Hand-over note: visit to the regional technical-college authority

The authority is refitting its staffed workshop rooms and will tender for a desktop filament printer with two nozzles, 300 a year. Trained adults will use it, mostly for jigs, models and parts in two materials.

What they need:
- Parts up to 250 x 180 x 270 mm in one material. Where both nozzles work, 230 x 180 mm is enough.
- Layers down to 0.1 mm, and travel moves at 400 mm/s.
- Their stock is 2.85 mm filament, including nylon and polycarbonate. Nozzles must run at 315 °C and the bed at 100 °C. Spools stand behind the machine on the colleges' own stands.
- Finished parts weigh up to 3 kg. The bed must not drop when the mains fails.
- Staff must be able to bring both nozzles to one height with hand tools.
- A bench place is 700 mm wide and 600 mm deep, with 850 mm headroom for everything except the spools. The machine may weigh 20 kg.
- Mains is 230 V through an IEC 60320 C14 inlet, and the rooms are wired for 350 W a machine. No live mains part may be within reach of a finger.
- Teachers want to see the mechanism at work from the front, the top and both sides.
- Tender rules forbid tying wearing parts to one maker. Motors and bearings must be common trade sizes that a college technician can change.

Rooms are heated and dry, 15 to 30 °C. Prints run for up to a day.

Our side: we have a general machine shop, sheet-metal work, laser cutting, routing, filament and resin printers, and an electronics bench. Moulders, foundries, extruders, spring makers, gear cutters, plating shops and circuit-board houses supply us regularly.

## Design

**What moves, and what stands still**

The heaviest thing in this machine can be the print. A 3 kg part on a bed of about 2 kg makes 5 kg. If the bed also moved sideways, 5 m/s² would take 25 N and rock a part 270 mm tall. So the bed only goes up and down, and the head does the fast work.

The usual bridge carries a motor along with the head. A NEMA 17 of 40 mm length weighs 285 g, against 0.4 kg that I allow for the head itself. I leave both motors on the frame. One 8 mm rod runs along x and one along y, and they cross in the head 16 mm apart in height. A single rod would let the head roll about it; the other rod prevents that. Each moving bridge, with the head, comes to about 0.8 kg, so 5 m/s² takes 4 N.

The filament drives stay off the head too. Two feed motors would add 0.72 kg to it. They hang at the rear, and PTFE tubes lead the filament over the top.

**Keeping two crossed rods square**

Each rod is pulled at both ends by belts, and both belts of an axis share a driven shaft, so neither end can lag. Four 8 mm shafts frame the gantry. They turn as belt shafts and also guide the sliders. Ball bushings dislike a turning shaft, so the sliders get bronze bushes 25 mm long.

A 20-tooth GT2 pulley moves 40 mm a turn. The 0.4 N m motor gives 0.4 / 0.00637 = 63 N at standstill; I rate it at 40 N. At 400 mm/s it turns at 600 rpm. Sixteen microsteps give 80 steps/mm. Every shaft runs in two 608 bearings, and a beam coupling brings in the torque, so no belt pulls on a motor's bearings.

Sag is the price of thin shafts. The end shafts are the softest of the four, at 409 mm between bearings: 4 N in the middle of one gives 4 x 409³ / (48 x 206,000 x 201) = 0.14 mm. The rods and shafts share the load, which leaves the head about 0.1 mm lower in the middle of the bed than at the corners. That is a whole layer of 0.1 mm, so it stays open: the controller must correct the height from a map measured with a feeler gauge.

The rods slide in their sliders until the gantry stands square. Then an M3 screw locks each end.

**A bed held from behind**

Two upright 12 mm rods at the rear leave the front open. The bed's middle is then 184.5 mm ahead of them. Plain bushes filling the same 60 mm seat would carry 30 x 184.5 / 60 = 92 N at each end; at a friction of 0.15 that makes 28 N of drag, nearly as much as the part weighs. I use two LM12UU ball bushings in each arm. A 3 kg part also bends the rods. Taken as hinged at both ends, 422 mm apart, they tilt by 2,768 x 422 / (12 x 206,000 x 1,018) = 0.00046 at half height. That lowers the bed's front edge by 0.14 mm, about twice as much at the top of the travel and three times as much at the bottom. With 8 mm rods all this would be five times as large.

One Tr8x2 screw lifts the bed. The 0.28 N m motor at 30% efficiency gives 0.28 x 2π / 0.002 x 0.3 = 264 N, against 49 N of bed and part. The lead's slope is 2 / (7π) = 0.09, so the screw holds unpowered while thread friction stays above that.

Acrylic would soften under a hot bed. The plate that ties the arms therefore ends 2 mm behind the heater, and two aluminium channels carry the heater forward. The plate alone would bend about 1 mm under 49 N, so an aluminium angle is bolted along its rear edge.

**Two hot nozzles at one height**

The nozzles stand 22 mm apart in one aluminium heat sink. At 315 °C no PTFE may come near the melt, so stainless heat breaks carry the filament through the sink and the tubes end above it. Each neck is 4 mm outside and 3.2 mm inside over 5.1 mm. With the sink at 60 °C it leaks 16 x 4.52e-6 x 255 / 0.0051 = 3.6 W of the 40 W cartridge.

A nozzle that hangs low ploughs the other's work. One heat break slides 0.5 mm either way on an M4 screw from the roof, and a set screw then locks it.

I allow 100 N to push 2.85 mm filament. A feed motor driving the 7 mm toothed band directly would be rated at two thirds of 0.44 / 0.0035, or 84 N. Nylon gears of 17 and 67 teeth raise this to about 285 N after losses, at 30 mm/s. A sprung roller presses the filament against the teeth, whose grip at 100 N is to be tested, and a pulled pin releases it.

The gears turn in a gap of 25 mm between the feeder's plate and the rear wall, which would let a finger in from below. The printed hanger therefore closes round them and leaves 9 mm, too little for a 12 mm finger. A 6 mm hole lets a long key through to the small gear's screw.

**Clear panels and printed fittings**

The teachers' wish to see inside settles the frame: laser-cut acrylic, clear except for floor, rear wall and two edge strips. The inner walls are 9 mm because they carry the shafts; most other panels are 6 mm. Tabs locate the floor and the four walls round it, and M4 screws pull on nuts in T-slots. Outer walls on rounded corner caps cover the side shafts. Bent sheet would be stiffer but would hide everything.

The fittings come to 40 different shapes, most needed 300 to 1,200 times a year. Moulds for so many would stand idle, so I print them: ABS in general, ASA at the head and for the tubes' adapters, flame-retardant ABS for the liner and the hood at the mains. Printing asks for a flat face to start from, pointed roofs over lying bores, and reamed seats for bearings.

**Current and cables**

The bed track of 2.4 ohms takes 10 A cold at 24 V. The nozzles wait until it is warm; then bed, nozzles with fans and logic, and motors would take 7.4 + 3.8 + 1.5 = 12.7 A, or 305 W. The controller therefore caps the bed at 80% power while the nozzles are on. A liner shuts in the inlet's tabs and a hood covers the mains terminals. The bed's cable hangs in an 18 mm gap between bed and rear wall. The head's wires follow one guide tube.

**Building and mending it**

Floor, rear wall, front wall and left wall go together first, then the Z rods, bed and screw. The gantry, with its Y rod already through the head, is set into the left wall, and the right wall closes the frame. Side shafts, X rod and belts follow, then top plate, feeders, caps and outer walls. For service, the outer walls come off with four screws each. A screwdriver through a window pushes off each tube's clip.

**Against the brief**

- Build size: met. One nozzle covers 279 x 203 x 305 mm, both cover 257 x 203 mm.
- Layers of 0.1 mm: to be tested. The Z motor's full step is 0.01 mm, but the sag above affects the first layer until the height map is set up.
- Travel at 400 mm/s: to be tested with the tubes' drag. It is the drive's full rated speed.
- 315 °C nozzle and 100 °C bed: to be tested. The bed is meant for up to 120 °C.
- 2.85 mm filament: it fits the 3.2 mm bores. Nylon and polycarbonate are to be tested, as front and top are open.
- Spools behind the machine: the feeders' inlets face down at the rear, 384 mm up. The sizes of the colleges' stands are to be asked for.
- Day-long prints: to be tested in a room at 30 °C, with the printed arms close to the hot bed.
- 300 a year: the printer hours for 73 fittings a machine are to be worked out.
- 3 kg part: met on lifting force. The dip of up to 0.4 mm at the front edge counts the rods alone. The give of arms, channels and glass is to be worked out, and the whole is to be tested in prints.
- Bed holding without power: to be tested with a greased screw.
- Nozzle levelling: met, 0.5 mm each way.
- Bench place: met in width at 612 mm over the screw heads and in depth at about 520 mm with cables. The tubes arch to about 740 mm; the height with the head fully back is to be tested.
- Mass: met without the guards named below, at about 18 kg; with them it is to be worked out.
- 350 W: to be tested. At 87% supply efficiency 305 W would become 350 W, with nothing to spare. With the bed capped at 80% power the machine takes 5.9 + 3.8 + 1.5 = 11.2 A, or 309 W from the mains. Whether that holds 100 °C is to be tested.
- C14 inlet: met. Finger-safe mains: to be tested with a probe.
- Visible mechanism: met, through clear panels in front, on top and at both sides.
- Trade-size wearing parts: met for motors, bearings and belts, with NEMA 17, 608, LM8 and LM12 bushings and GT2. Missed for nozzles, feed gears and toothed bolts, which are our own. Their drawings go out with every machine, so that any workshop can make them. The controller board is one maker's. Whether the tender rules allow this is a question for the authority. A technician's change of the bearings inside the frame is still to be tried.

The weak spots are my own, and most can hurt someone. Belts and nozzles have no guards, a hand inside the frame can still reach the feed wheels over the rear wall, and the only stop is the rocker at the rear. Both needs are missed: clear guards and a stop in front must be added. The stop has to break up to 12.7 A at 24 V, too much for a push button alone, so a relay, its place and its leads are to be worked out. The guards' height over the moving tubes, with 850 mm allowed, their weight, with 2 kg to spare, and the heat they hold in are to be worked out. A thermal fuse protects the bed, but only the controller watches the nozzles. They need an over-temperature cut-off that works without the controller, and that is missed too. Common thermal fuses open below 315 °C, so a separate sensor and switch are to be worked out. The motors run without encoders, so a lost step goes unseen.

The guards for belts, nozzles and the open side of the feed wheels, the stop in front and the nozzles' cut-off are not in the model that follows. All of them, with the bed cap, the height map and the drawings for the colleges, must be ready before release.

design.py (build123d, millimetres) builds the pieces and their assembly, and ends with product, the parts list, where each made piece names the folder of its shop programs. Its other words: bodies: what moves as one, the first standing still; joins: how the copies of a body hold; joints: a tree, each at 0 in the pose drawn; loops: pins that close a linkage; couples: gears, screws, belts and cables; followers: pushed along until they touch; springs: their two ends; cables: drawn only; order: each copy with the way it comes from, and how far; show: about six seconds of the product at work; along: threaded on before the wire is fixed; bends: pressed aside as the other moves; in_place: wound, tied or threaded where it sits; carries: the load of its use; yearly: how many are made in a year; spec: the ratings, loads, sizes and flows of such a product; drives: what moves each axis; tools: tool points with their payload; unit: two parts of one bought reducer or screw. Part 1 of 4:

FILE: design.py
"""Two-nozzle desktop filament printer with a crossed-rod gantry. The rear is -y; left and right are as seen from behind."""
import math

from build123d import *


# ---------------------------------------------------------------- frame
HALF_DEPTH, HEIGHT, FOOT_H = 220, 455, 3
PANEL, WALL, RAIL_T, RAIL_HALF = 6, 9, 3, 192
WALL_IN = 208
WALL_OUT, UNDER_TOP = WALL_IN + WALL, HEIGHT - PANEL
FLOOR_TOP, REAR_FACE, REAR_TOP, FRONT_FACE = 16, -196, 418, 214
OPENING_X, OPENING_Y = 205, (-122, 165)
DOOR_X, DOOR_Z = 172, (100, 425)
TAB, TAB_Z, FLOOR_TAB_Y = 40, (85, 290), (-50, 50)
REAR_BOLT_Z, FRONT_BOLT_Z, FLOOR_BOLT_Y, NUT_DEPTH = (145, 240, 340), (145, 340), (-105, 105), 5
TOP_BOLT_Y = 184
REAR_TAB_X, TIE_X, TIE_Y = (-55, 55), (-110, 0, 110), -192.8  # the floor is screwed up to the rear wall's lower edge
PAD, PAD_X, PAD_UNDER_HEAD = (21, 44, FLOOR_TOP - PANEL - FOOT_H), 33, 4  # two feet under the Z motor take the bed's weight to the table
CAP_X, CAP_R, CAP_L, CAP_LIP, CAP_SCREW_X, CAP_SCREW_IN = 257, 46, 92, 24, 248, 13
CAP_Y, SIDE_X = HALF_DEPTH - CAP_L / 2, CAP_X + CAP_R
SIDE_Z = (FOOT_H + CAP_R, HEIGHT - CAP_R)
CAP_BOSS, CAP_STUD, CAP_BEAD = (18, -18), (-15, -26), (30, -18)
CAP_BOLT_Y, CAP_BOLT_Z, CAP_FLANGE, FOOT_X = (145, 178), 40, 5, 238
GROMMETS, GROMMET_D = ((70, 200), (70, 45)), 20  # cable ways through the rear wall

# ---------------------------------------------------------------- gantry
ROD, BUSH_D, BUSH_L = 8, 12, 25
BEARING_D, BEARING_W, LM8_D, LM12_D = 22, 7, 15, 21  # 608 bearing, LM8UU and LM12UU bushings
SIDE_SHAFT_X, SIDE_SHAFT_Z, END_SHAFT_Y, END_SHAFT_Z = 256, 405, 168, 421
CROSSING = END_SHAFT_Z - SIDE_SHAFT_Z
Y_BELT_X, X_BELT_Y = 194, (-116, 186)
PULLEY_TEETH, BELT_PITCH, BELT_W, BELT_T = 20, 2, 6, 0.6  # GT2; the thickness is that of the back, without the teeth
PULLEY_R = 6.11  # GT2, 20 teeth
PULLEY_END, SPACER_L = 4.5, 2.5
BEARING_OFF = PULLEY_END + SPACER_L
X_RANGE, Y_RANGE, Z_RANGE = (-41, 238), (-92, 111), (-300, 5)
HEAD_X, Y_ROD_OFF = -87, -40
Y_ROD_X = HEAD_X + Y_ROD_OFF
SLIDER_IN, SLIDER_HALF, SLIDER_R, SHELF, SHELF_T, CLAMP_T, CLAMP_SCREW = 189, 15, 12, PULLEY_R, 11.8, 8.6, 8.5
CLAMP_PITCH, TENSION_Z, TAKE_UP, ANCHOR_L, ANCHOR_NUT, TONGUE_L, TONGUE_T = 9.5, 4.9, 6, 14, 5.4, 13, 2.4
X_SLIDER_MID = 8  # from the Y rod
X_SLIDER = (X_SLIDER_MID - SLIDER_HALF, X_SLIDER_MID + SLIDER_HALF)
X_ROD_L, Y_ROD_L, END_SHAFT_L, LEFT_SHAFT_L, RIGHT_SHAFT_L = 530, 370, 425, 352, 337
Y_ROD_END, END_SHAFT_END, SIDE_SHAFT_END, FLAT_L, FLAT_DEEP = -183, -207.5, 200, 8, 0.5
ROD_SCREW_L, ROD_SCREW_WAY, ROD_NUT = 16, 3.6, (8, 10.4)  # the cross rods slide in their seats until the gantry stands square; then a screw in a captive nut locks each end
KEEPER_OFF, END_PLAY = 2.5, 0.6  # each bush lies between a shoulder and a screwed washer
BLOCK_T, BLOCK_EAR, BLOCK_FOOT, HOLDER_EAR = 12, 23, 5, (17, 10)
SPIGOT_D, SPIGOT_PLAY, SPIGOT_BORE, SPIGOT_L = 24, 0.4, 20.5, 3  # bearing holders and the Y motor's mount are centred in the walls' holes
X_MOTOR_Y, Y_MOTOR_X, MOUNT_T = -173, 238, 6
FLEX_OFF, FLEX_SCREW_Z, COUPLING_OFF, COUPLING_SCREW_Z = 4, (4.5, 20.5), 7.5, (8, 20.5)  # the couplings from their motors' faces, and their screws
X_MOUNT_BOLTS, Y_MOUNT_BOLTS = ((-207, 374), (-199, 436)), ((-180, 375), (-156, 375))
X_SWITCH, X_BRACKET_SCREWS, Y_SWITCH = (157, -186, 426), ((174, 408), (190, 408)), (134, 421)

# ---------------------------------------------------------------- bed
Z_ROD, Z_ROD_L, Z_ROD_X, Z_ROD_Y = 12, 430, 183, -137
Z_MOTOR_Z, Z_SCREW_L, Z_LEAD, Z_MOUNT_SCREW, Z_FOOT_T, Z_FOOT_SCREW = 39, 330, 2, 31, 10, 13
Z_HOLDER_OFF, Z_HOLDER_T, Z_HOLDER_SCREWS = 6, 12, ((-5, 8), (17, 8))
Z_STOP, Z_STOP_TIP, Z_KNOB_Z = (170, -155), 394, 464
BED_MID, HEATER, HEATER_TOP, HEATER_HOLE, GLASS = (9, 47.5), (330, 215, 2), 372, (161, 103.5), (312, 215, 3)
PLATE_TOP, PLATE_T, PLATE_HALF, PLATE_REAR, PLATE_FRONT = 358, 9, 141, -172, -62  # the acrylic ends behind the heater
CHANNEL, CHANNEL_Y, CHANNEL_SCREW_Y, CLINCH_HOLE = (20, 20, 2), (-117, 159), (-110, -68), 4.2  # two aluminium rails carry the heater
ARM_X, ARM_H, RIB_T, TUBE_D, TUBE_H = (-59, 9.5), 23, 12, 29, 63
ARM_Z, ARM_SCREW_X, ARM_SCREW_Y = PLATE_TOP - PLATE_T - ARM_H, 133, (-144, -107, -70)
BEAM, BEAM_BOLT_X, BEAM_BOLT_Y, TOWER_H, TOWER_FOOT, TOWER_BOLT = (280, 20, 3), (-115, -46, 46, 115), 12, 26.4, 5, 22
MAT, CUT_OUT_AT = (308, 198, 6), (20, -60)  # the thermal fuse lies well in from the heater's cooler rim
CLIP_X, CLIP_JAW, LEAD_CLIP, WALL_CLIP_X, LEAD_OFF = (-76, 80), 5, (-70, -160), 40, 4.3

# ---------------------------------------------------------------- head, from the axis of the X rod
SHROUD_HALF, SHROUD_Y, SHROUD_Z, SHROUD_LEAN, SHROUD_T = 35, (-27, 47), (5, 61), 30, 2
NOZZLE_X, NOZZLE_Y, TIP_Z, TRIM, TRIM_AT = 11, 37, -40.9, 0.5, (15, 14.5)
SINK_HALF, SINK_Y, SINK_H, SINK_BOLTS, FIN_PITCH, FIN_GAP, FIN_DEPTH = 22.5, (19.5, 44.5), 30, ((25, 0), (25, 12)), 5, 3, 12
HOT_BLOCK, CARTRIDGE_Y, SENSOR_Y, NOZZLE_NECK, NOZZLE_L, BARREL_L, FLANGE_TOP, TRIM_ARM_T = (16, (-15, 9), 16), -9, 5.5, 5.5, 14, 45.5, 14.5, 4
BARREL_Z = TIP_Z + NOZZLE_L
SINK_Z, SHOULDER_Z = BARREL_Z + FLANGE_TOP + TRIM, BARREL_Z + BARREL_L
SHROUD_SCREW, DUCT_SCREW, DUCT_LUG, HARNESS_AT = (25.5, 37), (12, 21), 3.7, (0, 16.5)
RELIEF_HOLE, RELIEF_BORE, LEAD_HOLE, REAR_FAN_LEAD, SIDE_FAN_LEAD = 10, 7.5, 3.2, 19.5, (12, 44)  # ways for the leads
FAN, FAN_T, FAN_HOLE, GUARD_T, FAN_UP, SIDE_FAN, SIDE_FAN_TILT = 30, 10, 12, 0.8, 28, (-50, 31, 36), 40
FILAMENT_BORE, TUBE, ADAPTER_D, CARTRIDGE_D = 3.2, 6.35, 15, 6
TUBE_GROOVE, TUBE_TIP, CLIP_WINDOW = (5, 0.75), 8, (11.4, 2.4)  # groove for a DIN 6799 clip 5, its far side from the tube's end, and the way to the clip

# ---------------------------------------------------------------- feeder, from the toothed bolt on the rear face of its plate
FEEDER = (160, -227, 402)
MODULE, PINION_TEETH, WHEEL_TEETH, BACKLASH, GEAR_Y, GEAR_W, MESH_ANGLE = 1, 17, 67, 0.15, 14, 7, 22
CENTRES = MODULE * (PINION_TEETH + WHEEL_TEETH) / 2
FEED_MOTOR = (-CENTRES * math.cos(math.radians(MESH_ANGLE)), CENTRES * math.sin(math.radians(MESH_ANGLE)))
FEED_BLOCK_L, FEED_BLOCK_X, FEED_TOP, FILAMENT = 30, 8.5, 38, (4.9, -15)
ROLLER_X, AXLE_L, LEVER_W, PIVOT, PIN, LATCH_OPEN = 16.5, 32, 16, (21, -24), (25, 30), 20
PIVOT_BORE, PIN_BORE, PIN_FUNNEL, OVER_TRAVEL, INNER_CHEEK = 4.1, 4.2, (0.8, 3), 0.6, 3.2
SPRING_X, SPRING_Y, SPRING_Z = (22.5, 38.5), (FILAMENT[1] + 4, FILAMENT[1] - 4), 17
LEVER_ROOM = (FILAMENT[1] - LEVER_W / 2 - 0.3, FILAMENT[1] + LEVER_W / 2 + 0.3)
HANGER_SCREW_X, HANGER_TOP_X, HANGER_Y, ADAPTER_SCREW = (-22, 22), (-42, 31), 14, 10.5
FEED_UNDER = UNDER_TOP - FEEDER[2]
HEX_AF, HEX_DEEP, BOLT_L = 14, 3.5, 60

# ---------------------------------------------------------------- electrics
SUPPLY, SUPPLY_MID, SUPPLY_HOLE = (215, 115, 30), (-97, 75), (75, 25)
BOARD, BOARD_MID, BOARD_HOLE, BOARD_T, STANDOFF, USB = 104, (142, 184), 48, 1.6, 12.7, (46, -12)
DISPLAY, DISPLAY_MID, DISPLAY_HOLE, DIAL_X, CARD_X = (150, 55), (95, 52), (72, 24.5), 61, 43
INLET_BOX, INLET_MID, INLET_SCREW, INLET_FIX = (72, 46, 34), (171, 40), 29, (31, 17)
LINER_HALF, LINER_STEP, LINER_BACK, LINER_T, INLET_FACE = (25.8, 15.8), 2, -15, 1.8, 4
HOOD_X, HOOD_Z, HOOD_DEPTH, HOOD_T, HOOD_EAR = (10.6, 34), (27, 61), 24, 2, 8  # over the supply's three mains terminals
HOOD_SCREWS, HOOD_CORD = [(24, HOOD_Z[0] - HOOD_EAR / 2), (24, HOOD_Z[1] + HOOD_EAR / 2)], (42, 12)
CORD, CORD_CLAMP, CORD_LOOP = 8, (92, 34), (-9.5, 5)  # from the inlet to the supply
HARNESS_CLAMP = (182.5, 285)
NEMA, NEMA_HOLE, NEMA_PILOT, NEMA_SHAFT, NEMA_TAP, MOTOR_SHAFT_D, MOTOR_FLAT = 42.3, 15.5, 22, 20, 4.5, 5, 2  # NEMA 17

M3_CLEAR, M4_CLEAR, REAMED, TIGHT, ROD_CHAMFER = 3.4, 4.5, 0.03, 0.08, 0.3  # bearings are pressed in, and cross rods slide, by REAMED; Z rods are pressed by TIGHT
PILOT = {2.2: 1.7, 2.9: 2.3, 3.5: 2.8}  # for thread-forming screws
CLEAR = {2.2: 2.4, 2.9: 3.2, 3.5: 3.8}
NUT_ROOM = {3: (5.7, 2.6), 4: (7.2, 5.2)}  # across the flats and high: ISO 4032 M3, ISO 10511 M4
M3_WASHER, M4_WASHER = (3.2, 7, 0.5), (4.3, 9, 0.8)  # ISO 7089
X, Y, Z = Vector(1, 0, 0), Vector(0, 1, 0), Vector(0, 0, 1)
ADD, CUT, SIDES = Mode.ADD, Mode.SUBTRACT, (-1, 1)
BASE = (Align.CENTER, Align.CENTER, Align.MIN)


# ================================================================ features
def block(xs, ys, zs, mode=ADD):
    with Locations((sum(xs) / 2, sum(ys) / 2, sum(zs) / 2)):
        Box(*(abs(b - a) for a, b in (xs, ys, zs)), mode=mode)


def post(d, at, way, length, mode=ADD):
    with Locations(Plane(at, z_dir=way)):
        Cylinder(d / 2, length, align=BASE, mode=mode)


def bore(d, at, way, length):
    post(d, at, way, length, CUT)


def lead_in(d, at, way, size=0.5):
    with Locations(Plane(at, z_dir=way)):
        Cone(d / 2 + size, d / 2 - 0.1, size + 0.1, align=BASE, mode=CUT)


def teardrop(d, at, way, length, up):
    """A bore that lies while it is printed: its roof rises at 45 degrees toward up."""
    r, k = d / 2, d / 2 / math.sqrt(2)
    roof = r + 0.8
    with BuildSketch(Plane(at, x_dir=up, z_dir=way)) as hole:
        Circle(r)
        outline([(k, k), (k, -k), (roof, roof - 2 * k), (roof, 2 * k - roof)])
    extrude(hole.sketch, amount=length, mode=CUT)


def outline(points, mode=ADD):
    area = sum(a[0] * b[1] - a[1] * b[0] for a, b in zip(points, [*points[1:], points[0]]))
    Polygon(*(points if area > 0 else points[::-1]), align=None, mode=mode)


def patch(us, vs, mode=ADD, radius=0):
    with Locations((sum(us) / 2, sum(vs) / 2)):
        w, h = abs(us[1] - us[0]), abs(vs[1] - vs[0])
        RectangleRounded(w, h, radius, mode=mode) if radius else Rectangle(w, h, mode=mode)


def discs(d, places, mode=ADD):
    with Locations(*places):
        Circle(d / 2, mode=mode)


def about(middle, half):
    return (middle - half, middle + half)


def corners(middle, du, dv):
    return [(middle[0] + a * du, middle[1] + b * dv) for a in SIDES for b in SIDES]


def across_y(y):
    """Sketch plane with x and z as its axes."""
    return Plane.XZ.offset(-y)


def across_x(x):
    """Sketch plane with y and z as its axes."""
    return Plane.YZ.offset(x)


def turned(points, mode=ADD):
    with BuildSketch(Plane.XZ) as profile:
        outline(points)
    revolve(profile.sketch, Axis.Z, mode=mode)


def hexagon(af, z, height, mode=ADD, at=(0, 0)):
    with BuildSketch(Plane.XY.offset(z)) as section:
        with Locations(at):
            RegularPolygon(af / 2, 6, major_radius=False)
    extrude(section.sketch, amount=height, mode=mode)


def polar(r, degrees):
    return (r * math.cos(math.radians(degrees)), r * math.sin(math.radians(degrees)))


def handed(side):
    if side < 0:
        mirror(about=Plane.YZ, mode=Mode.REPLACE)


def nema_holes(at, way, across, depth):
    """NEMA 17 face: pilot 22, four M3 on 31."""
    face = Plane(at, x_dir=across, z_dir=way)
    bore(NEMA_PILOT + 0.5, at, way, depth)
    for u, v in corners((0, 0), NEMA_HOLE, NEMA_HOLE):
        bore(M3_CLEAR, face.from_local_coords((u, v, 0)), way, depth)


def keeper_hole(at, way):
    bore(PILOT[2.2], at, way, 7)


def t_slot(edge, inward, d=4):
    """Way for a screw and its nut in the edge of a panel."""
    across, high = NUT_ROOM[d]
    with Locations(Location(edge, (0, 0, inward))):
        patch((-1, 13), about(0, d / 2 + 0.2), CUT)
        patch((NUT_DEPTH, NUT_DEPTH + high), about(0, across / 2), CUT)


def rod_lock(face):
    """Way for a rod's M3 screw, and a slot for its nut. The face lies on the rod's axis; the screw comes from its z, the nut from its x."""
    across, high = NUT_ROOM[3]
    bore(ROD_SCREW_WAY, face.origin, face.z_dir, 30)
    bore(6, face.from_local_coords((0, 0, ROD / 2 + ROD_SCREW_L - 2)), face.z_dir, 15)
    with BuildSketch(face.offset(ROD_NUT[1] - high)) as slot:
        RegularPolygon(across / 2, 6, major_radius=False)
        patch((0, 30), about(0, across / 2))
    extrude(slot.sketch, amount=high, mode=CUT)


def drilled(holes, thickness):
    """Holes through a panel: (x, y, diameter, tapped)."""
    for x, y, d, _ in holes:
        bore(d, (x, y, 0), Z, thickness)


# ================================================================ panels
def wall_holes(side):
    rear, front = REAR_FACE + PANEL / 2, FRONT_FACE - PANEL / 2
    clear = [(rear, z) for z in REAR_BOLT_Z] + [(front, z) for z in FRONT_BOLT_Z] + [(y, FLOOR_TOP - PANEL / 2) for y in FLOOR_BOLT_Y]
    clear += [(end * y, CAP_BOLT_Z) for end in SIDES for y in CAP_BOLT_Y]
    ears = [(end * (END_SHAFT_Y - HOLDER_EAR[0]), END_SHAFT_Z + k * HOLDER_EAR[1]) for end in SIDES for k in SIDES]
    clear += [(y, z) for s, y, z in MOUNT_BOLTS if s == side]
    switch = [(Y_SWITCH[0], Y_SWITCH[1] + k * SWITCH_HOLE) for k in SIDES if side > 0]
    return [(*p, M4_CLEAR, False) for p in clear] + [(*p, CLEAR[3.5], False) for p in ears] + [(*p, 2, True) for p in switch]


CORNERS = [(side, end) for side in SIDES for end in SIDES]
BLOCKS = [(side, X_BELT_Y[1] + BEARING_OFF if end > 0 else X_BELT_Y[0] - 2 * BEARING_OFF, end) for side, end in CORNERS]  # side, mouth, end
MOUNT_BOLTS = ([(side, y + end * BLOCK_T / 2, SIDE_SHAFT_Z + k * BLOCK_EAR) for side, y, end in BLOCKS for k in SIDES]
               + [(-1, *p) for p in X_MOUNT_BOLTS] + [(1, *p) for p in Y_MOUNT_BOLTS])
SWITCH_HOLE, SWITCH_T, SWITCH_TRIP = 4.75, 6.4, 8.8  # the switch trips with its lever's tip 8.8 from the holes; the X and Y stops press it to 8


def make_inner_wall(side):
    with BuildPart() as wall:
        with BuildSketch():
            patch(about(0, HALF_DEPTH), (FOOT_H, UNDER_TOP), radius=2)
            patch(about(0, RAIL_HALF + 0.2), (UNDER_TOP - RAIL_T, HEIGHT), CUT)
            patch((Y_RANGE[0] - SLIDER_HALF, Y_RANGE[1] + SLIDER_HALF), about(END_SHAFT_Z, 8), CUT)  # its ends stop the Y slider
            for y in X_BELT_Y:
                patch(about(y, 4), about(SIDE_SHAFT_Z, 8.5), CUT, 3)
            for end in SIDES:
                discs(SPIGOT_D + SPIGOT_PLAY, [(end * END_SHAFT_Y, END_SHAFT_Z)], CUT)
                t_slot((end * TOP_BOLT_Y, UNDER_TOP - RAIL_T), -90)
            for y in (REAR_FACE + PANEL / 2, FRONT_FACE - PANEL / 2):
                for z in TAB_Z:
                    patch(about(y, 3.2), about(z, TAB / 2 + 0.1), CUT)
            for y in FLOOR_TAB_Y:
                patch(about(y, TAB / 2 + 0.1), about(FLOOR_TOP - PANEL / 2, 3.2), CUT)
            if side > 0:  # way for the USB plug
                patch(about(-HALF_DEPTH, 13), about(BOARD_MID[1] + USB[1], 10), CUT, 3)
        extrude(amount=WALL)
        drilled(wall_holes(side), WALL)
    return wall.part


def make_left_wall():
    return make_inner_wall(-1)


def make_right_wall():
    return make_inner_wall(1)


def tabs_and_slots(tabs, bolts):
    for side in SIDES:
        for v in tabs:
            patch((side * WALL_IN, side * WALL_OUT), about(v, TAB / 2))
        for v in bolts:
            t_slot((side * WALL_IN, v), 90 + side * 90)


REAR_HOLES = ([(*p, M4_CLEAR, False) for p in corners(SUPPLY_MID, *SUPPLY_HOLE)] + [(*p, 3, True) for p in corners(BOARD_MID, BOARD_HOLE, BOARD_HOLE) + [CORD_CLAMP, HARNESS_CLAMP] + HOOD_SCREWS]
              + [(*p, CLEAR[2.9], False) for p in X_BRACKET_SCREWS] + [(INLET_MID[0] + k * INLET_FIX[0], INLET_MID[1] + k * INLET_FIX[1], CLEAR[2.9], False) for k in SIDES])


def make_rear_wall():
    with BuildPart() as wall:
        with BuildSketch():
            patch(about(0, WALL_IN), (FLOOR_TOP, REAR_TOP))
            tabs_and_slots(TAB_Z, REAR_BOLT_Z)
            for x in REAR_TAB_X:
                patch(about(x, TAB / 2), (FLOOR_TOP - PANEL, FLOOR_TOP))
            for x in TIE_X:
                t_slot((x, FLOOR_TOP), 90, 3)
            discs(GROMMET_D, GROMMETS, CUT)
            patch(*(about(middle, half + 0.2) for middle, half in zip(INLET_MID, LINER_HALF)), CUT, 3)
        extrude(amount=PANEL)
        drilled(REAR_HOLES, PANEL)
    return wall.part


FRONT_HOLES = [(*p, 3, True) for p in corners(DISPLAY_MID, *DISPLAY_HOLE)]


def make_front_wall():
    with BuildPart() as wall:
        with BuildSketch():
            patch(about(0, WALL_IN), (FLOOR_TOP, UNDER_TOP))
            tabs_and_slots(TAB_Z, FRONT_BOLT_Z)
            patch(about(0, DOOR_X), DOOR_Z, CUT, 40)
            discs(8, [(DISPLAY_MID[0] + DIAL_X, DISPLAY_MID[1])], CUT)
            patch(about(DISPLAY_MID[0] + CARD_X, 7), about(DISPLAY_MID[1], 10), CUT, 3)  # for the memory card
        extrude(amount=PANEL)
        drilled(FRONT_HOLES, PANEL)
    return wall.part


Z_FOOT_SCREWS = [(side * Z_ROD_X, Z_ROD_Y + k * Z_FOOT_SCREW) for side in SIDES for k in SIDES]
Z_MOUNT_SCREWS = corners((0, Z_ROD_Y), Z_MOUNT_SCREW, 14)
FLOOR_HOLES = [(*p, CLEAR[3.5], False) for p in Z_FOOT_SCREWS + Z_MOUNT_SCREWS] + [(x, TIE_Y, M3_CLEAR, False) for x in TIE_X]


def make_floor():
    with BuildPart() as floor:
        with BuildSketch():
            patch(about(0, WALL_IN), about(0, HALF_DEPTH))
            tabs_and_slots(FLOOR_TAB_Y, FLOOR_BOLT_Y)
            patch(about(0, 22.5), about(Z_ROD_Y, 22.5), CUT, 3)
            for x in REAR_TAB_X:
                patch(about(x, TAB / 2 + 0.1), about(REAR_FACE + PANEL / 2, 3.2), CUT)
        extrude(amount=PANEL)
        drilled(FLOOR_HOLES, PANEL)
    return floor.part


def make_floor_pad():
    """Under a leg of the Z motor's mount, whose screws hold it; a rubber foot sticks on its underside at z = 0."""
    width, length, height = PAD
    with BuildPart() as pad:
        with BuildSketch():
            RectangleRounded(width, length, 3)
        extrude(amount=height)
        for x, y in Z_MOUNT_SCREWS[2:]:
            bore(CLEAR[3.5], (x - PAD_X, y - Z_ROD_Y, 0), Z, height)
            bore(7.4, (x - PAD_X, y - Z_ROD_Y, 0), Z, height - PAD_UNDER_HEAD)
    return pad.part


TOP_BOLTS = corners((0, 0), WALL_IN + WALL / 2, TOP_BOLT_Y)
CAP_TOP_SCREWS = corners((0, 0), CAP_SCREW_X, CAP_Y)
HOLDER_TOP_SCREWS = [(side * (Z_ROD_X + dx), Z_ROD_Y + dy) for side in SIDES for dx, dy in Z_HOLDER_SCREWS]
HANGER_TOP_SCREWS = [(side * (FEEDER[0] + dx), FEEDER[1] + HANGER_Y) for side in SIDES for dx in HANGER_TOP_X]
TOP_HOLES = ([(*p, M4_CLEAR, False) for p in TOP_BOLTS] + [(*p, M3_CLEAR, False) for p in CAP_TOP_SCREWS]
             + [(*p, CLEAR[3.5], False) for p in HOLDER_TOP_SCREWS + HANGER_TOP_SCREWS] + [(*Z_STOP, 5.5, False)])


def make_top_plate():
    with BuildPart() as top:
        with BuildSketch():
            RectangleRounded(2 * CAP_X, 2 * HALF_DEPTH, 1.5)
            patch(about(0, OPENING_X), OPENING_Y, CUT, 6)
            patch(about(0, 4), (X_BELT_Y[0] - CLAMP_SCREW - 4, 0), CUT, 2)  # a notch and a hole let the driver at the X belts' clamps
            discs(8, [(0, X_BELT_Y[1] + CLAMP_SCREW)], CUT)
        extrude(amount=PANEL)
        drilled(TOP_HOLES, PANEL)
    return top.part


OUTER_HOLES = [(end * CAP_Y, z, M3_CLEAR, False) for end in SIDES for z in (SIDE_Z[0] + CAP_SCREW_IN, SIDE_Z[1] - CAP_SCREW_IN)]


def make_outer_wall():
    with BuildPart() as wall:
        with BuildSketch():
            patch(about(0, HALF_DEPTH), SIDE_Z, radius=1.5)
        extrude(amount=PANEL)
        drilled(OUTER_HOLES, PANEL)
    return wall.part


RAIL_HOLES = [(0, end * TOP_BOLT_Y, M4_CLEAR, False) for end in SIDES]


def make_edge_rail():
    with BuildPart() as rail:
        with BuildSketch():
            Rectangle(WALL, 2 * RAIL_HALF)
        extrude(amount=RAIL_T)
        drilled(RAIL_HOLES, RAIL_T)
    return rail.part


ARM_SCREWS = [(side * ARM_SCREW_X, y) for side in SIDES for y in ARM_SCREW_Y]
BEAM_BOLTS, TOWER_BOLTS = [(x, PLATE_REAR + BEAM_BOLT_Y) for x in BEAM_BOLT_X], [(k * TOWER_BOLT, Z_ROD_Y) for k in SIDES]
PLATE_HOLES = [(*p, CLEAR[3.5], False) for p in ARM_SCREWS] + [(*p, M4_CLEAR, False) for p in BEAM_BOLTS + TOWER_BOLTS]


def make_bed_plate():
    """Ties the two arms to the Z nut."""
    with BuildPart() as plate:
        with BuildSketch():
            patch(about(0, PLATE_HALF), (PLATE_REAR, PLATE_FRONT), radius=3)
            discs(20, [(0, Z_ROD_Y)], CUT)
        extrude(amount=PLATE_T)
        drilled(PLATE_HOLES, PLATE_T)
    return plate.part


# ================================================================ corner caps, from the middle of their bend
def cap_bend(up):
    """The quarter round, with the lip that the outer wall lies on."""
    Circle(CAP_R)
    Circle(CAP_R - PANEL, mode=CUT)
    patch((0, CAP_R), (0, up * CAP_R), Mode.INTERSECT)
    outline([(CAP_R - PANEL, 0), (CAP_R - PANEL, -up * CAP_LIP), (CAP_R - 2 * PANEL, -up * CAP_LIP), (CAP_R - 2 * PANEL, up * 24), (CAP_R - 4, up * 6), (CAP_R - 4, 0)])


def make_upper_cap():
    ledge = CAP_R - PANEL
    with BuildPart() as cap:
        with BuildSketch(across_y(CAP_L / 2)):
            cap_bend(1)
            outline([(WALL_OUT + 4 - CAP_X, ledge), (0, ledge), (0, ledge + 2), (10, ledge + 2), (22, ledge - 5), (WALL_OUT + 4 - CAP_X, ledge - 5)])
            discs(11, [CAP_BEAD])
            discs(3.5, [CAP_BEAD], CUT)
        extrude(amount=CAP_L)
        bore(4, (CAP_SCREW_X - CAP_X, 0, ledge), -Z, 5)
        bore(4, (ledge, 0, -CAP_SCREW_IN), -X, PANEL)
    return cap.part


def make_lower_cap(side):
    """The one at the rear right; its end wall faces outward."""
    inner = WALL_OUT - CAP_X
    with BuildPart() as cap:
        with BuildSketch(across_y(CAP_L / 2)):
            cap_bend(-1)
            outline([(0, -CAP_R), (inner, -CAP_R), (inner, 6), (inner + CAP_FLANGE, 6), (inner + CAP_FLANGE, -32), (inner + 14, PANEL - CAP_R), (0, PANEL - CAP_R)])
        extrude(amount=CAP_L)
        with BuildSketch(across_y(-CAP_L / 2)):
            Circle(CAP_R - 2)
            patch((inner + 2, 0), (2 - CAP_R, 0))
            outline([(inner + 2, -22), (-8, -22), (10, -2), (CAP_R, -2), (CAP_R, -CAP_R), (inner + 2, -CAP_R)], Mode.INTERSECT)
        extrude(amount=-5)
        for d, (x, z) in ((34, CAP_BOSS), (18, CAP_STUD)):
            post(d, (x, -CAP_L / 2, z), Y, 11)
        bore(14, (CAP_BOSS[0], -CAP_L / 2, CAP_BOSS[1]), Y, 11)
        with BuildSketch(across_y(-CAP_L / 2)):
            discs(28, [CAP_BOSS])
            discs(24, [CAP_BOSS], CUT)
        extrude(amount=-1.2, mode=CUT)
        for y in CAP_BOLT_Y:
            bore(M4_CLEAR, (inner, CAP_Y - y, CAP_BOLT_Z - SIDE_Z[0]), X, CAP_FLANGE)
        bore(4, (CAP_R - PANEL, 0, CAP_SCREW_IN), -X, PANEL)
        handed(side)
    return cap.part


def make_lower_cap_a():
    return make_lower_cap(1)


def make_lower_cap_b():
    return make_lower_cap(-1)


# ================================================================ gantry
def make_rod(d, length, flat=False):
    with BuildPart() as rod:
        Cylinder(d / 2, length, align=BASE)
        chamfer(rod.edges().filter_by(GeomType.CIRCLE), ROD_CHAMFER)
        if flat:  # for the coupling's set screw
            block((d / 2 - FLAT_DEEP, d), about(0, d / 2), (length - FLAT_L, length), CUT)
    return rod.part


def make_x_rod():
    return make_rod(ROD, X_ROD_L)


def make_y_rod():
    return make_rod(ROD, Y_ROD_L)


def make_end_shaft():
    return make_rod(ROD, END_SHAFT_L, flat=True)


def make_left_shaft():
    return make_rod(ROD, LEFT_SHAFT_L, flat=True)


def make_right_shaft():
    return make_rod(ROD, RIGHT_SHAFT_L)


def make_z_rod():
    return make_rod(Z_ROD, Z_ROD_L)


def make_sleeve(inner, outer, length):
    with BuildPart() as sleeve:
        Cylinder(outer / 2, length, align=BASE)
        bore(inner, (0, 0, 0), Z, length)
    return sleeve.part


def make_shaft_spacer():
    return make_sleeve(ROD + 0.3, 12, SPACER_L)


STOP_SLEEVE_L = Y_BELT_X - 11.5 + Y_ROD_X + X_RANGE[0] + X_SLIDER[0]


def make_stop_sleeve():
    return make_sleeve(ROD - TIGHT, 14, STOP_SLEEVE_L)


def belt_ways(across, along, z, swap=False):
    """Grooves for the GT2 teeth under a clamp, and a channel underneath for the returning run."""
    cuts = [(about(across, 3.4), about(along + k * BELT_PITCH, 0.65), (z - 0.8, z)) for k in range(-5, 6)]
    cuts.append((about(across, 5), about(along, SLIDER_HALF), (z - SHELF_T, z - SHELF + 1)))  # it bares the underside of the rod
    for u, v, zs in cuts:
        block(*((v, u) if swap else (u, v)), zs, CUT)


BUSH_SEAT, X_ROD_SEAT = BUSH_L + END_PLAY, 59
Y_SLIDER_LOCK = Plane((-20, 0, CROSSING), x_dir=Y, z_dir=Z)
REAR_LOCK, FRONT_LOCK = Plane((0, -11, -CROSSING), x_dir=X, z_dir=Z), Plane((0, 0, -CROSSING), x_dir=-Z, z_dir=X)
SLIDER_KEEPER = BUSH_D / 2 + KEEPER_OFF
Y_SLIDER_KEEPER, X_SLIDER_KEEPER = (polar(SLIDER_KEEPER, 135)[0], SLIDER_HALF, polar(SLIDER_KEEPER, 135)[1]), (X_SLIDER[1], 0, -SLIDER_KEEPER)


def make_y_slider():
    """Rides on a side shaft and reaches through the inner wall to the X rod and the Y belt."""
    tip, neck, shelf = SLIDER_IN - SIDE_SHAFT_X, WALL_OUT + 2 - SIDE_SHAFT_X, CROSSING + SHELF
    belt = Y_BELT_X - SIDE_SHAFT_X
    with BuildPart() as slider:
        with BuildSketch(across_y(SLIDER_HALF)):
            Circle(SLIDER_R)
            outline([(tip, shelf), (neck, shelf), (neck, 33), (0, 33), (8, 27), (SLIDER_R, 0), (-8, -8), (neck, shelf - SHELF_T), (tip, shelf - SHELF_T)])
        extrude(amount=2 * SLIDER_HALF)
        bore(ROD + 1.5, (0, SLIDER_HALF, 0), -Y, 2 * SLIDER_HALF)
        bore(BUSH_D - REAMED, (0, SLIDER_HALF, 0), -Y, BUSH_SEAT)
        lead_in(BUSH_D, (0, SLIDER_HALF, 0), -Y)
        keeper_hole(Y_SLIDER_KEEPER, -Y)
        teardrop(ROD + REAMED, (tip, 0, CROSSING), X, X_ROD_SEAT, Y)
        teardrop(ROD + 0.6, (tip + X_ROD_SEAT, 0, CROSSING), X, 2 * SLIDER_R, Y)
        for x, way in ((tip, X), (tip + X_ROD_SEAT, -X)):
            lead_in(ROD, (x, 0, CROSSING), way, 0.3)
        rod_lock(Y_SLIDER_LOCK)
        belt_ways(belt, 0, shelf)
        for k in SIDES:
            bore(PILOT[2.9], (belt + CLAMP_SCREW, k * CLAMP_PITCH, shelf), -Z, 9)
    return slider.part


FRONT_BELT, REAR_BELT = X_BELT_Y[1] - END_SHAFT_Y, X_BELT_Y[0] + END_SHAFT_Y
FRONT_ENDS, REAR_ENDS = (-9, FRONT_BELT + 13), (-18, REAR_BELT + 5)
REAR_CLAMP_HOLES = (0, 1)  # the third lies over the Y rod
REAR_SEAT, FRONT_SEAT = (Y_ROD_END + END_SHAFT_Y, REAR_ENDS[1]), (FRONT_ENDS[0], Y_ROD_END + Y_ROD_L + 4 - END_SHAFT_Y)  # the Y rod stands on the rear seat's floor, and has 4 to spare in front
LOCK_LOW = -24.5


def x_slider_holes(belt, screw, holes, seat, mouth, lock):
    bore(ROD + 1.5, (X_SLIDER[1], 0, 0), -X, 2 * SLIDER_HALF)
    bore(BUSH_D - REAMED, (X_SLIDER[1], 0, 0), -X, BUSH_SEAT)
    lead_in(BUSH_D, (X_SLIDER[1], 0, 0), -X)
    keeper_hole(X_SLIDER_KEEPER, -X)
    teardrop(ROD + REAMED, (0, seat[0], -CROSSING), Y, seat[1] - seat[0], X)
    lead_in(ROD, (0, mouth, -CROSSING), Y if mouth == seat[0] else -Y)
    rod_lock(lock)
    belt_ways(belt, X_SLIDER_MID, SHELF - CROSSING, swap=True)
    for k in holes:
        bore(PILOT[2.9], (X_SLIDER_MID + k * CLAMP_PITCH, screw, SHELF - CROSSING), -Z, 9)


def make_front_slider():
    shelf, (back, nose) = SHELF - CROSSING, FRONT_ENDS
    with BuildPart() as slider:
        with BuildSketch(across_x(X_SLIDER[0])):
            Circle(-back)
            outline([(back, 0), (-back, 0), (-back, shelf), (nose, shelf), (nose, shelf - SHELF_T), (11, shelf - SHELF_T), (8, LOCK_LOW), (back, LOCK_LOW)])
        extrude(amount=2 * SLIDER_HALF)
        x_slider_holes(FRONT_BELT, FRONT_BELT + CLAMP_SCREW, SIDES, FRONT_SEAT, back, FRONT_LOCK)
        for width, step in ((NUT_ROOM[3][0], 0.4), (ROD_SCREW_WAY, 0.8)):  # the roof of the nut's slot is bridged in two steps
            block((ROD_NUT[1], ROD_NUT[1] + step), about(0, width / 2), about(-CROSSING, ROD_SCREW_WAY / 2), CUT)
    return slider.part


def make_rear_slider():
    shelf, (back, nose), flag = SHELF - CROSSING, REAR_ENDS, (-20, -8)
    with BuildPart() as slider:
        with BuildSketch(across_x(X_SLIDER[0])):
            outline([(flag[0], 11), (flag[0], 5), (back, 3), (back, LOCK_LOW), (8, LOCK_LOW), (11, shelf - SHELF_T), (nose, shelf - SHELF_T), (nose, shelf),
                     (REAR_BELT - 14, shelf), (REAR_BELT - 14, 5), (REAR_BELT - 20, 11)])
        extrude(amount=2 * SLIDER_HALF)
        with BuildSketch(Plane.XY.offset(5)) as finger:  # flag for the home switch
            patch((X_SLIDER[1], X_SLIDER[1] + 15), flag)
            fillet(finger.vertices().group_by(Axis.X)[-1].sort_by(Axis.Y)[-1], 5)
        extrude(amount=6)
        x_slider_holes(REAR_BELT, REAR_BELT - CLAMP_SCREW, REAR_CLAMP_HOLES, REAR_SEAT, nose, REAR_LOCK)
    return slider.part


def make_belt_clamp():
    """Holds one end of a belt in the slider's grooves. From the middle of the belt's toothed face; the screws stand toward +x."""
    with BuildPart() as clamp:
        with BuildSketch(across_y(SLIDER_HALF)):
            outline([(-5, BELT_T), (3.6, BELT_T), (3.6, 0), (13, 0), (13, CLAMP_T), (-3.5, CLAMP_T), (-5, CLAMP_T - 1.5)])
        extrude(amount=2 * SLIDER_HALF)
        for k in (-1, 0, 1):
            bore(CLEAR[2.9], (CLAMP_SCREW, k * CLAMP_PITCH, 0), Z, CLAMP_T)
        bore(M3_CLEAR, (0, -SLIDER_HALF, TENSION_Z), Y, 2 * SLIDER_HALF)
    return clamp.part


def make_belt_anchor():
    """Takes the belt's other end in a toothed slot; a screw draws it up to 3.6 toward the clamp, and a second nut locks the screw"""
    with BuildPart() as anchor:
        with BuildSketch(across_x(-5.4)):
            patch((0, ANCHOR_L), (-3.6, CLAMP_T + TONGUE_T))
        extrude(amount=9.2)
        with BuildSketch(across_x(-5.4)):  # a tongue lies on the clamp, so that the anchor cannot turn with the screw
            patch((-TONGUE_L, 2 * TONGUE_T), (CLAMP_T, CLAMP_T + 2 * TONGUE_T))
            patch((-TAKE_UP - 1, 0), (CLAMP_T, CLAMP_T + TONGUE_T), CUT)  # it bridges the spanner on the lock nut
        extrude(amount=8)
        with BuildSketch(across_x(-3.2)):
            patch((0, ANCHOR_L), (0, BELT_T + 0.2))
            for k in range(1, ANCHOR_L // BELT_PITCH):
                patch(about(k * BELT_PITCH, 0.65), (-0.8, 0))
        extrude(amount=7, mode=CUT)
        bore(M3_CLEAR, (0, 0, TENSION_Z), Y, ANCHOR_L)
        with BuildSketch(across_y(ANCHOR_L)):
            with Locations((0, TENSION_Z)):
                RegularPolygon(2.85, 6, major_radius=False)
        extrude(amount=ANCHOR_L - ANCHOR_NUT, mode=CUT)
    return anchor.part


def make_bearing_holder():
    """For a 608 bearing against an inner wall."""
    ears = [(HOLDER_EAR[0], k * HOLDER_EAR[1]) for k in SIDES]
    with BuildPart() as holder:
        with BuildSketch():
            Circle(15)
            discs(10, ears)
            outline([(0, -15), (HOLDER_EAR[0], -15), (HOLDER_EAR[0] + 5, -10), (HOLDER_EAR[0] + 5, 10), (HOLDER_EAR[0], 15), (0, 15)])
            Circle((BEARING_D - REAMED) / 2, mode=CUT)
            discs(PILOT[3.5], ears, CUT)
        extrude(amount=BEARING_W)
        lead_in(BEARING_D, (0, 0, BEARING_W), -Z)
        seat, inner, outer = (BEARING_D - REAMED) / 2, SPIGOT_BORE / 2, SPIGOT_D / 2
        turned([(seat, 0), (outer, 0), (outer, 0.5 - SPIGOT_L), (outer - 0.5, -SPIGOT_L), (inner, -SPIGOT_L), (inner, inner - seat)])  # spigot and shoulder
    return holder.part


def make_bearing_block():
    """For a 608 bearing of a side shaft; the wall lies toward +x, the pocket opens at z = 0."""
    foot = SIDE_SHAFT_X - WALL_OUT
    with BuildPart() as stand:
        with BuildSketch():
            Circle(16)
            patch((0, foot), about(0, 16))
            patch((foot - BLOCK_FOOT, foot), about(0, BLOCK_EAR + 6))
            Circle(9, mode=CUT)
        extrude(amount=BLOCK_T)
        bore(BEARING_D - REAMED, (0, 0, 0), Z, BEARING_W)
        lead_in(BEARING_D, (0, 0, 0), Z)
        for k in SIDES:
            bore(M4_CLEAR, (foot, k * BLOCK_EAR, BLOCK_T / 2), -X, BLOCK_FOOT)
    return stand.part


def make_x_motor_mount():
    """From the middle of the motor's face."""
    foot = SIDE_SHAFT_X - WALL_OUT
    low, high = (z - SIDE_SHAFT_Z for _, z in X_MOUNT_BOLTS)
    with BuildPart() as mount:
        with BuildSketch(across_y(MOUNT_T)):
            outline([(-23, -26), (foot, low - 7), (foot, high + 7), (10, 26), (-19, 26), (-23, 22)])
        extrude(amount=MOUNT_T)
        block((foot - BLOCK_FOOT, foot), (-HALF_DEPTH - X_MOTOR_Y, 0), (low - 7, high + 7))
        for z in (-26, 22):
            with BuildSketch(Plane.XY.offset(z)):
                outline([(foot - BLOCK_FOOT, 0), (0, 0), (foot - BLOCK_FOOT, -20)])
            extrude(amount=4)
        nema_holes((0, 0, 0), Y, X, MOUNT_T)
        for y, z in X_MOUNT_BOLTS:
            bore(M4_CLEAR, (foot, y - X_MOTOR_Y, z - SIDE_SHAFT_Z), -X, BLOCK_FOOT)
    return mount.part


def make_y_motor_mount():
    """From the middle of the motor's face."""
    depth = Y_MOTOR_X - WALL_OUT
    with BuildPart() as mount:
        with BuildSketch(across_x(-depth)):
            patch(about(0, 24.5), (-56, 22), radius=3)
        extrude(amount=depth)
        block((-depth, -MOUNT_T), about(0, 21), (-36, 22), CUT)
        post(SPIGOT_D + 4, (0, 0, 0), -X, depth)
        post(SPIGOT_D, (0, 0, 0), -X, depth + SPIGOT_L)
        chamfer(mount.faces().sort_by(Axis.X)[0].edges(), 0.5)
        bore(SPIGOT_BORE, (0, 0, 0), -X, depth + SPIGOT_L)
        nema_holes((0, 0, 0), -X, Z, MOUNT_T)
        lead_in(SPIGOT_BORE, (-MOUNT_T, 0, 0), -X, 1)
        bore(M4_CLEAR, (-FLEX_OFF - FLEX_SCREW_Z[0], 0, 0), Z, 22)  # for the coupling's key
        for y, z in Y_MOUNT_BOLTS:
            bore(M4_CLEAR, (0, y + END_SHAFT_Y, z - END_SHAFT_Z), -X, depth)
    return mount.part


def make_switch_bracket():
    """Hooks over the rear wall and stops the rear slider; from the middle between the switch's holes."""
    wall, stop = REAR_FACE + PANEL - X_SWITCH[1], Y_ROD_X + X_RANGE[1] + X_SLIDER[1] - X_SWITCH[0]
    with BuildPart() as bracket:
        with BuildSketch(across_x(stop)):
            outline([(wall - PANEL, 0), (9, 0), (9, -26), (wall, -26), (wall, REAR_TOP - X_SWITCH[2]), (wall - PANEL, REAR_TOP - X_SWITCH[2])])
        extrude(amount=200 - X_SWITCH[0] - stop)
        block((stop, -7), (wall - PANEL, 9), (-1.5, 0), CUT)
        for k in SIDES:
            bore(PILOT[2.2], (0, k * SWITCH_HOLE, 0), -Z, 7.6)
        for x, z in X_BRACKET_SCREWS:
            bore(PILOT[2.9], (x - X_SWITCH[0], wall, z - X_SWITCH[2]), Y, 9)
    return bracket.part


# ================================================================ Z axis and bed
def make_z_motor_mount():
    """From the middle of the motor's face."""
    with BuildPart() as mount:
        with BuildSketch(Plane.XY.offset(FLOOR_TOP - Z_MOTOR_Z)):
            RectangleRounded(2 * Z_MOUNT_SCREW + 12, 44, 4)
        extrude(amount=Z_MOTOR_Z - FLOOR_TOP + MOUNT_T)
        block(about(0, 24), about(0, 22), (FLOOR_TOP - Z_MOTOR_Z, 0), CUT)
        nema_holes((0, 0, 0), Z, X, MOUNT_T)
        for x, y in Z_MOUNT_SCREWS:
            bore(PILOT[3.5], (x, y - Z_ROD_Y, FLOOR_TOP - Z_MOTOR_Z), Z, 12)
    return mount.part


def make_z_rod_foot():
    with BuildPart() as foot:
        with BuildSketch():
            Circle(18)
            Circle((Z_ROD - TIGHT) / 2, mode=CUT)
            discs(PILOT[3.5], [(0, k * Z_FOOT_SCREW) for k in SIDES], CUT)
        extrude(amount=Z_FOOT_T)
        lead_in(Z_ROD, (0, 0, Z_FOOT_T), -Z)
    return foot.part


def make_z_rod_holder(side):
    """The right one also holds the M5 nut of the Z stop screw."""
    stop = (Z_STOP[0] - Z_ROD_X, Z_STOP[1] - Z_ROD_Y)
    with BuildPart() as holder:
        with BuildSketch():
            discs(36, [(Z_HOLDER_OFF, 0)])
            if side > 0:
                discs(16, [stop])
                outline([(-11, 4), (stop[0] - 7, stop[1] + 3), (stop[0] + 3, stop[1] - 7), (10, -17)])
                discs(5.5, [stop], CUT)
            Circle(Z_ROD / 2 + 0.1, mode=CUT)
            discs(PILOT[3.5], Z_HOLDER_SCREWS, CUT)
        extrude(amount=Z_HOLDER_T)
        lead_in(Z_ROD + 0.2, (0, 0, 0), Z)
        if side > 0:
            hexagon(8.2, Z_HOLDER_T - 4.8, 4.8, CUT, stop)
        handed(side)
    return holder.part


def make_left_rod_holder():
    return make_z_rod_holder(-1)


def make_right_rod_holder():
    return make_z_rod_holder(1)


Z_SWITCH = (Z_STOP[0] - 7, Z_STOP[1] + SWITCH_T / 2, Z_STOP_TIP - Z_RANGE[1] - SWITCH_TRIP)  # the stud meets the tip of the lever
LM12_L, ARM_KEEPER = 30, polar(LM12_D / 2 + KEEPER_OFF, 75)
ARM_SEAT = 2 * LM12_L + END_PLAY
CHANNEL_X = {side: BED_MID[0] + side * HEATER_HOLE[0] for side in SIDES}


def make_bed_arm(side):
    """Two LM12UU bushings in a tube, a deck for the plate, a tongue for the rail and a rib beside it; the right one carries the home switch."""
    (width, height, wall), rail = CHANNEL, abs(CHANNEL_X[side]) - Z_ROD_X
    start, nose, top = CHANNEL_Y[0] - Z_ROD_Y, PLATE_FRONT - Z_ROD_Y, PLATE_TOP - wall - ARM_Z
    with BuildPart() as arm:
        Cylinder(TUBE_D / 2, TUBE_H, align=BASE)
        with BuildSketch() as deck:
            patch(ARM_X, (-TUBE_D / 2, nose))
            fillet(deck.vertices().group_by(Axis.X)[0], 4)
        extrude(amount=ARM_H)
        with BuildSketch(across_x(ARM_X[1])):
            outline([(0, 0), (nose, 0), (nose, top), (17, TUBE_H), (0, TUBE_H)])
        extrude(amount=-RIB_T)
        block(about(rail, width / 2 + 0.5), (start - 1, nose), (top + wall - height - 0.5, ARM_H), CUT)
        block(about(rail, width / 2 - wall - 0.2), (start - 1, nose), (0, top))
        if side > 0:
            x, y, z = Z_SWITCH[0] - Z_ROD_X, Z_SWITCH[1] - Z_ROD_Y, Z_SWITCH[2] - ARM_Z
            block((x - 8, 0), (y, y + 9), (0, TUBE_H - 3))
            for k in SIDES:
                bore(PILOT[2.2], (x + k * SWITCH_HOLE, y, z), Y, 7)
        bore(LM12_D - 3, (0, 0, 0), Z, TUBE_H)
        bore(LM12_D - REAMED, (0, 0, TUBE_H), -Z, ARM_SEAT)
        lead_in(LM12_D, (0, 0, TUBE_H), -Z)
        keeper_hole((*ARM_KEEPER, TUBE_H), -Z)
        for y in ARM_SCREW_Y:
            bore(PILOT[3.5], (ARM_SCREW_X - Z_ROD_X, y - Z_ROD_Y, ARM_H), -Z, 13)
        for y in CHANNEL_SCREW_Y:
            bore(PILOT[3.5], (rail, y - Z_ROD_Y, top), -Z, 19)
        handed(side)
    return arm.part


def make_left_arm():
    return make_bed_arm(-1)


def make_right_arm():
    return make_bed_arm(1)


NUT_SCREWS = [polar(8, 45 + 90 * k) for k in range(4)]  # Tr8 flange nut, four holes on 16


def make_nut_tower():
    """Hollow, so that the coupling enters it when the bed is down."""
    with BuildPart() as tower:
        with BuildSketch():
            SlotCenterToCenter(2 * TOWER_BOLT, 13)
            discs(M4_CLEAR, [(k * TOWER_BOLT, 0) for k in SIDES], CUT)
        extrude(amount=TOWER_FOOT)
        Cylinder(14, TOWER_H, align=BASE)
        turned([(0, 0), (9.5, 0), (9.5, 13.5), (5.25, 18), (5.25, TOWER_H - 0.5), (5.75, TOWER_H), (0, TOWER_H)], CUT)
        for x, y in NUT_SCREWS:
            bore(PILOT[2.9], (x, y, TOWER_H), -Z, 8)
    return tower.part


def make_bed_beam():
    length, leg, t = BEAM
    with BuildPart() as beam:
        with BuildSketch(across_x(-length / 2)):
            outline([(0, 0), (leg, 0), (leg, t), (t, t), (t, leg), (0, leg)])
        extrude(amount=length)
        for x in BEAM_BOLT_X:
            bore(M4_CLEAR, (x, BEAM_BOLT_Y, 0), Z, t)
    return beam.part


CHANNEL_HOLES = [(y, CLEAR[3.5]) for y in CHANNEL_SCREW_Y] + [(y, CLINCH_HOLE) for y in about(BED_MID[1], HEATER_HOLE[1])]


def make_bed_rail():
    """Its x is the printer's y; the web lies at z = 0, and holds two clinch nuts for the levelling screws."""
    width, height, wall = CHANNEL
    with BuildPart() as rail:
        with BuildSketch(across_x(CHANNEL_Y[0])):
            patch(about(0, width / 2), (0, height))
            patch(about(0, width / 2 - wall), (wall, height), CUT)
        extrude(amount=CHANNEL_Y[1] - CHANNEL_Y[0])
        for along, d in CHANNEL_HOLES:
            bore(d, (along, 0, 0), Z, wall)
    return rail.part


HEATER_PADS, HEATER_DRILL = [(-6, -100.8), (6, -100.8)], 3.2

def make_heater_plate():
    with BuildPart() as heater:
        with BuildSketch():
            Rectangle(*HEATER[:2])
            discs(HEATER_DRILL, corners((0, 0), *HEATER_HOLE), CUT)
        extrude(amount=HEATER[2])
    return heater.part


# ================================================================ head
CHEEK_X, Y_BUSH_Y, CARRIAGE_LOW = 29, (-3, 45), -26.5
LM8_L, LM8_LONG, BUSHING_GAP, HEAD_KEEPER = 24, 45, 6.4, LM8_D / 2 + KEEPER_OFF
X_BUSHING_SEAT, Y_BUSHING_SEAT = 2 * LM8_L + BUSHING_GAP + END_PLAY, LM8_LONG + END_PLAY
X_BUSHING_KEEPER = (CHEEK_X, *polar(HEAD_KEEPER, 30))
Y_BUSHING_KEEPER = (Y_ROD_OFF - polar(HEAD_KEEPER, 45)[0], Y_BUSH_Y[0], -CROSSING - polar(HEAD_KEEPER, 45)[1])


def make_bushing_spacer():
    return make_sleeve(LM8_D - 4, LM8_D - 0.4, BUSHING_GAP)


def make_carriage():
    """Two LM8UU along x, one LM8LUU along y, and two cheeks for the heat sink and the housing."""
    roof, sink = SHROUD_Z[1] - SHROUD_T, SINK_Y[0]
    with BuildPart() as carriage:
        with BuildSketch(across_x(-CHEEK_X)):
            outline([(-11, -9), (6, CARRIAGE_LOW), (11, CARRIAGE_LOW), (11, 11), (-11, 11)])
        extrude(amount=2 * CHEEK_X)
        for side in SIDES:
            with BuildSketch(across_x(side * CHEEK_X)):
                outline([(-11, -9), (6, CARRIAGE_LOW), (11, CARRIAGE_LOW), (44, CARRIAGE_LOW + 34), (44, roof), (11, roof), (-11, 21.5)])
            extrude(amount=-side * (CHEEK_X - SINK_HALF))
            with BuildSketch(across_x(side * SINK_HALF)):  # shoulder that keeps the heat sink upright
                outline([(11, -17.5), (sink, -9), (sink, 16), (11, 16)])
            extrude(amount=-side * 5)
            with BuildSketch(across_x(side * SINK_HALF)):  # baffle: the fan's air goes down between the fins; the leads pass in the middle
                outline([(11, 1), (sink, 9.5), (sink, 11), (11, 11)])
            extrude(amount=-side * (SINK_HALF - 4))
        with BuildSketch(across_y(Y_BUSH_Y[1])):
            patch((Y_ROD_OFF - 10.5, -CHEEK_X), (CARRIAGE_LOW, 10.5 - CROSSING))
        extrude(amount=Y_BUSH_Y[1] - Y_BUSH_Y[0])
        for mouth, way, length, seat, keeper in (((CHEEK_X, 0, 0), -X, 2 * CHEEK_X, X_BUSHING_SEAT, X_BUSHING_KEEPER),
                                                 ((Y_ROD_OFF, Y_BUSH_Y[0], -CROSSING), Y, Y_BUSH_Y[1] - Y_BUSH_Y[0], Y_BUSHING_SEAT, Y_BUSHING_KEEPER)):
            teardrop(ROD + 2, mouth, way, length, Z)
            teardrop(LM8_D - REAMED, mouth, way, seat, Z)
            lead_in(LM8_D, mouth, way)
            keeper_hole(keeper, way)
        for side in SIDES:
            bore(PILOT[2.9], (side * SHROUD_SCREW[0], SHROUD_SCREW[1], roof), -Z, 13)
            for y, z in SINK_BOLTS:
                bore(M3_CLEAR, (side * CHEEK_X, y, z), -side * X, CHEEK_X - SINK_HALF)
        bore(LEAD_HOLE, (-CHEEK_X, *SIDE_FAN_LEAD), X, CHEEK_X - SINK_HALF)
    return carriage.part


LEAN = polar(1, SHROUD_LEAN)
REAR_FAN_FACE = Plane((0, SHROUD_Y[0] + FAN_UP * LEAN[1], SHROUD_Z[0] + FAN_UP * LEAN[0]), x_dir=X, z_dir=(0, -LEAN[0], LEAN[1]))
SIDE_FAN_FACE = Plane(SIDE_FAN, x_dir=Y, z_dir=(-polar(1, SIDE_FAN_TILT)[1], 0, polar(1, SIDE_FAN_TILT)[0]))


def fan_seat(face, depth):
    bore(FAN - 3, face.origin, -face.z_dir, depth)
    for u, v in corners((0, 0), FAN_HOLE, FAN_HOLE):
        bore(PILOT[2.2], face.from_local_coords((u, v, 0)), -face.z_dir, depth)


def shroud_body(half, rear, front, low, high, radius):
    slope = math.tan(math.radians(SHROUD_LEAN))
    with BuildPart(mode=Mode.PRIVATE) as body:
        with BuildSketch(across_x(-half)):
            outline([(rear + (low - SHROUD_Z[0]) * slope, low), (front, low), (front, high), (rear + (high - SHROUD_Z[0]) * slope, high)])
        extrude(amount=2 * half)
        fillet([e for e in body.edges() if abs(e.tangent_at(0).Z) > 0.5], radius)
    return body.part


def make_head_housing():
    with BuildPart() as housing:
        add(shroud_body(SHROUD_HALF, *SHROUD_Y, *SHROUD_Z, 10))
        chamfer(housing.faces().sort_by(Axis.Z)[-1].edges(), 1.2)
        add(shroud_body(SHROUD_HALF - SHROUD_T, SHROUD_Y[0] + 5.5, SHROUD_Y[1] - SHROUD_T, SHROUD_Z[0] - 1, SHROUD_Z[1] - SHROUD_T, 7), mode=CUT)
        block((1 - SHROUD_HALF, -CHEEK_X - 0.2), about(DUCT_SCREW[0], 3.5), (DUCT_SCREW[1] - 5, SHROUD_Z[1] - 1.5))
        bore(PILOT[2.9], (-SHROUD_HALF, *DUCT_SCREW), X, 6)
        with BuildSketch(across_x(-CHEEK_X)):  # shuts the air's way down behind the carriage
            outline([(-23, SHROUD_Z[0]), (-11.2, SHROUD_Z[0]), (-11.2, 8.2), (-17.5, 14.5)])
        extrude(amount=2 * CHEEK_X)
        fan_seat(REAR_FAN_FACE, 5.5)
        bore(LEAD_HOLE, REAR_FAN_FACE.from_local_coords((0, REAR_FAN_LEAD, 0)), -REAR_FAN_FACE.z_dir, 5.5)
        bore(LEAD_HOLE, (-SHROUD_HALF, *SIDE_FAN_LEAD), X, SHROUD_HALF - CHEEK_X)
        for d, at in [(ADAPTER_D + 0.6, (k * NOZZLE_X, NOZZLE_Y)) for k in SIDES] + [(CLEAR[2.9], (k * SHROUD_SCREW[0], SHROUD_SCREW[1])) for k in SIDES] + [(RELIEF_HOLE, HARNESS_AT), (M4_CLEAR, TRIM_AT)]:
            bore(d, (*at, SHROUD_Z[1]), -Z, SHROUD_T)
    return housing.part
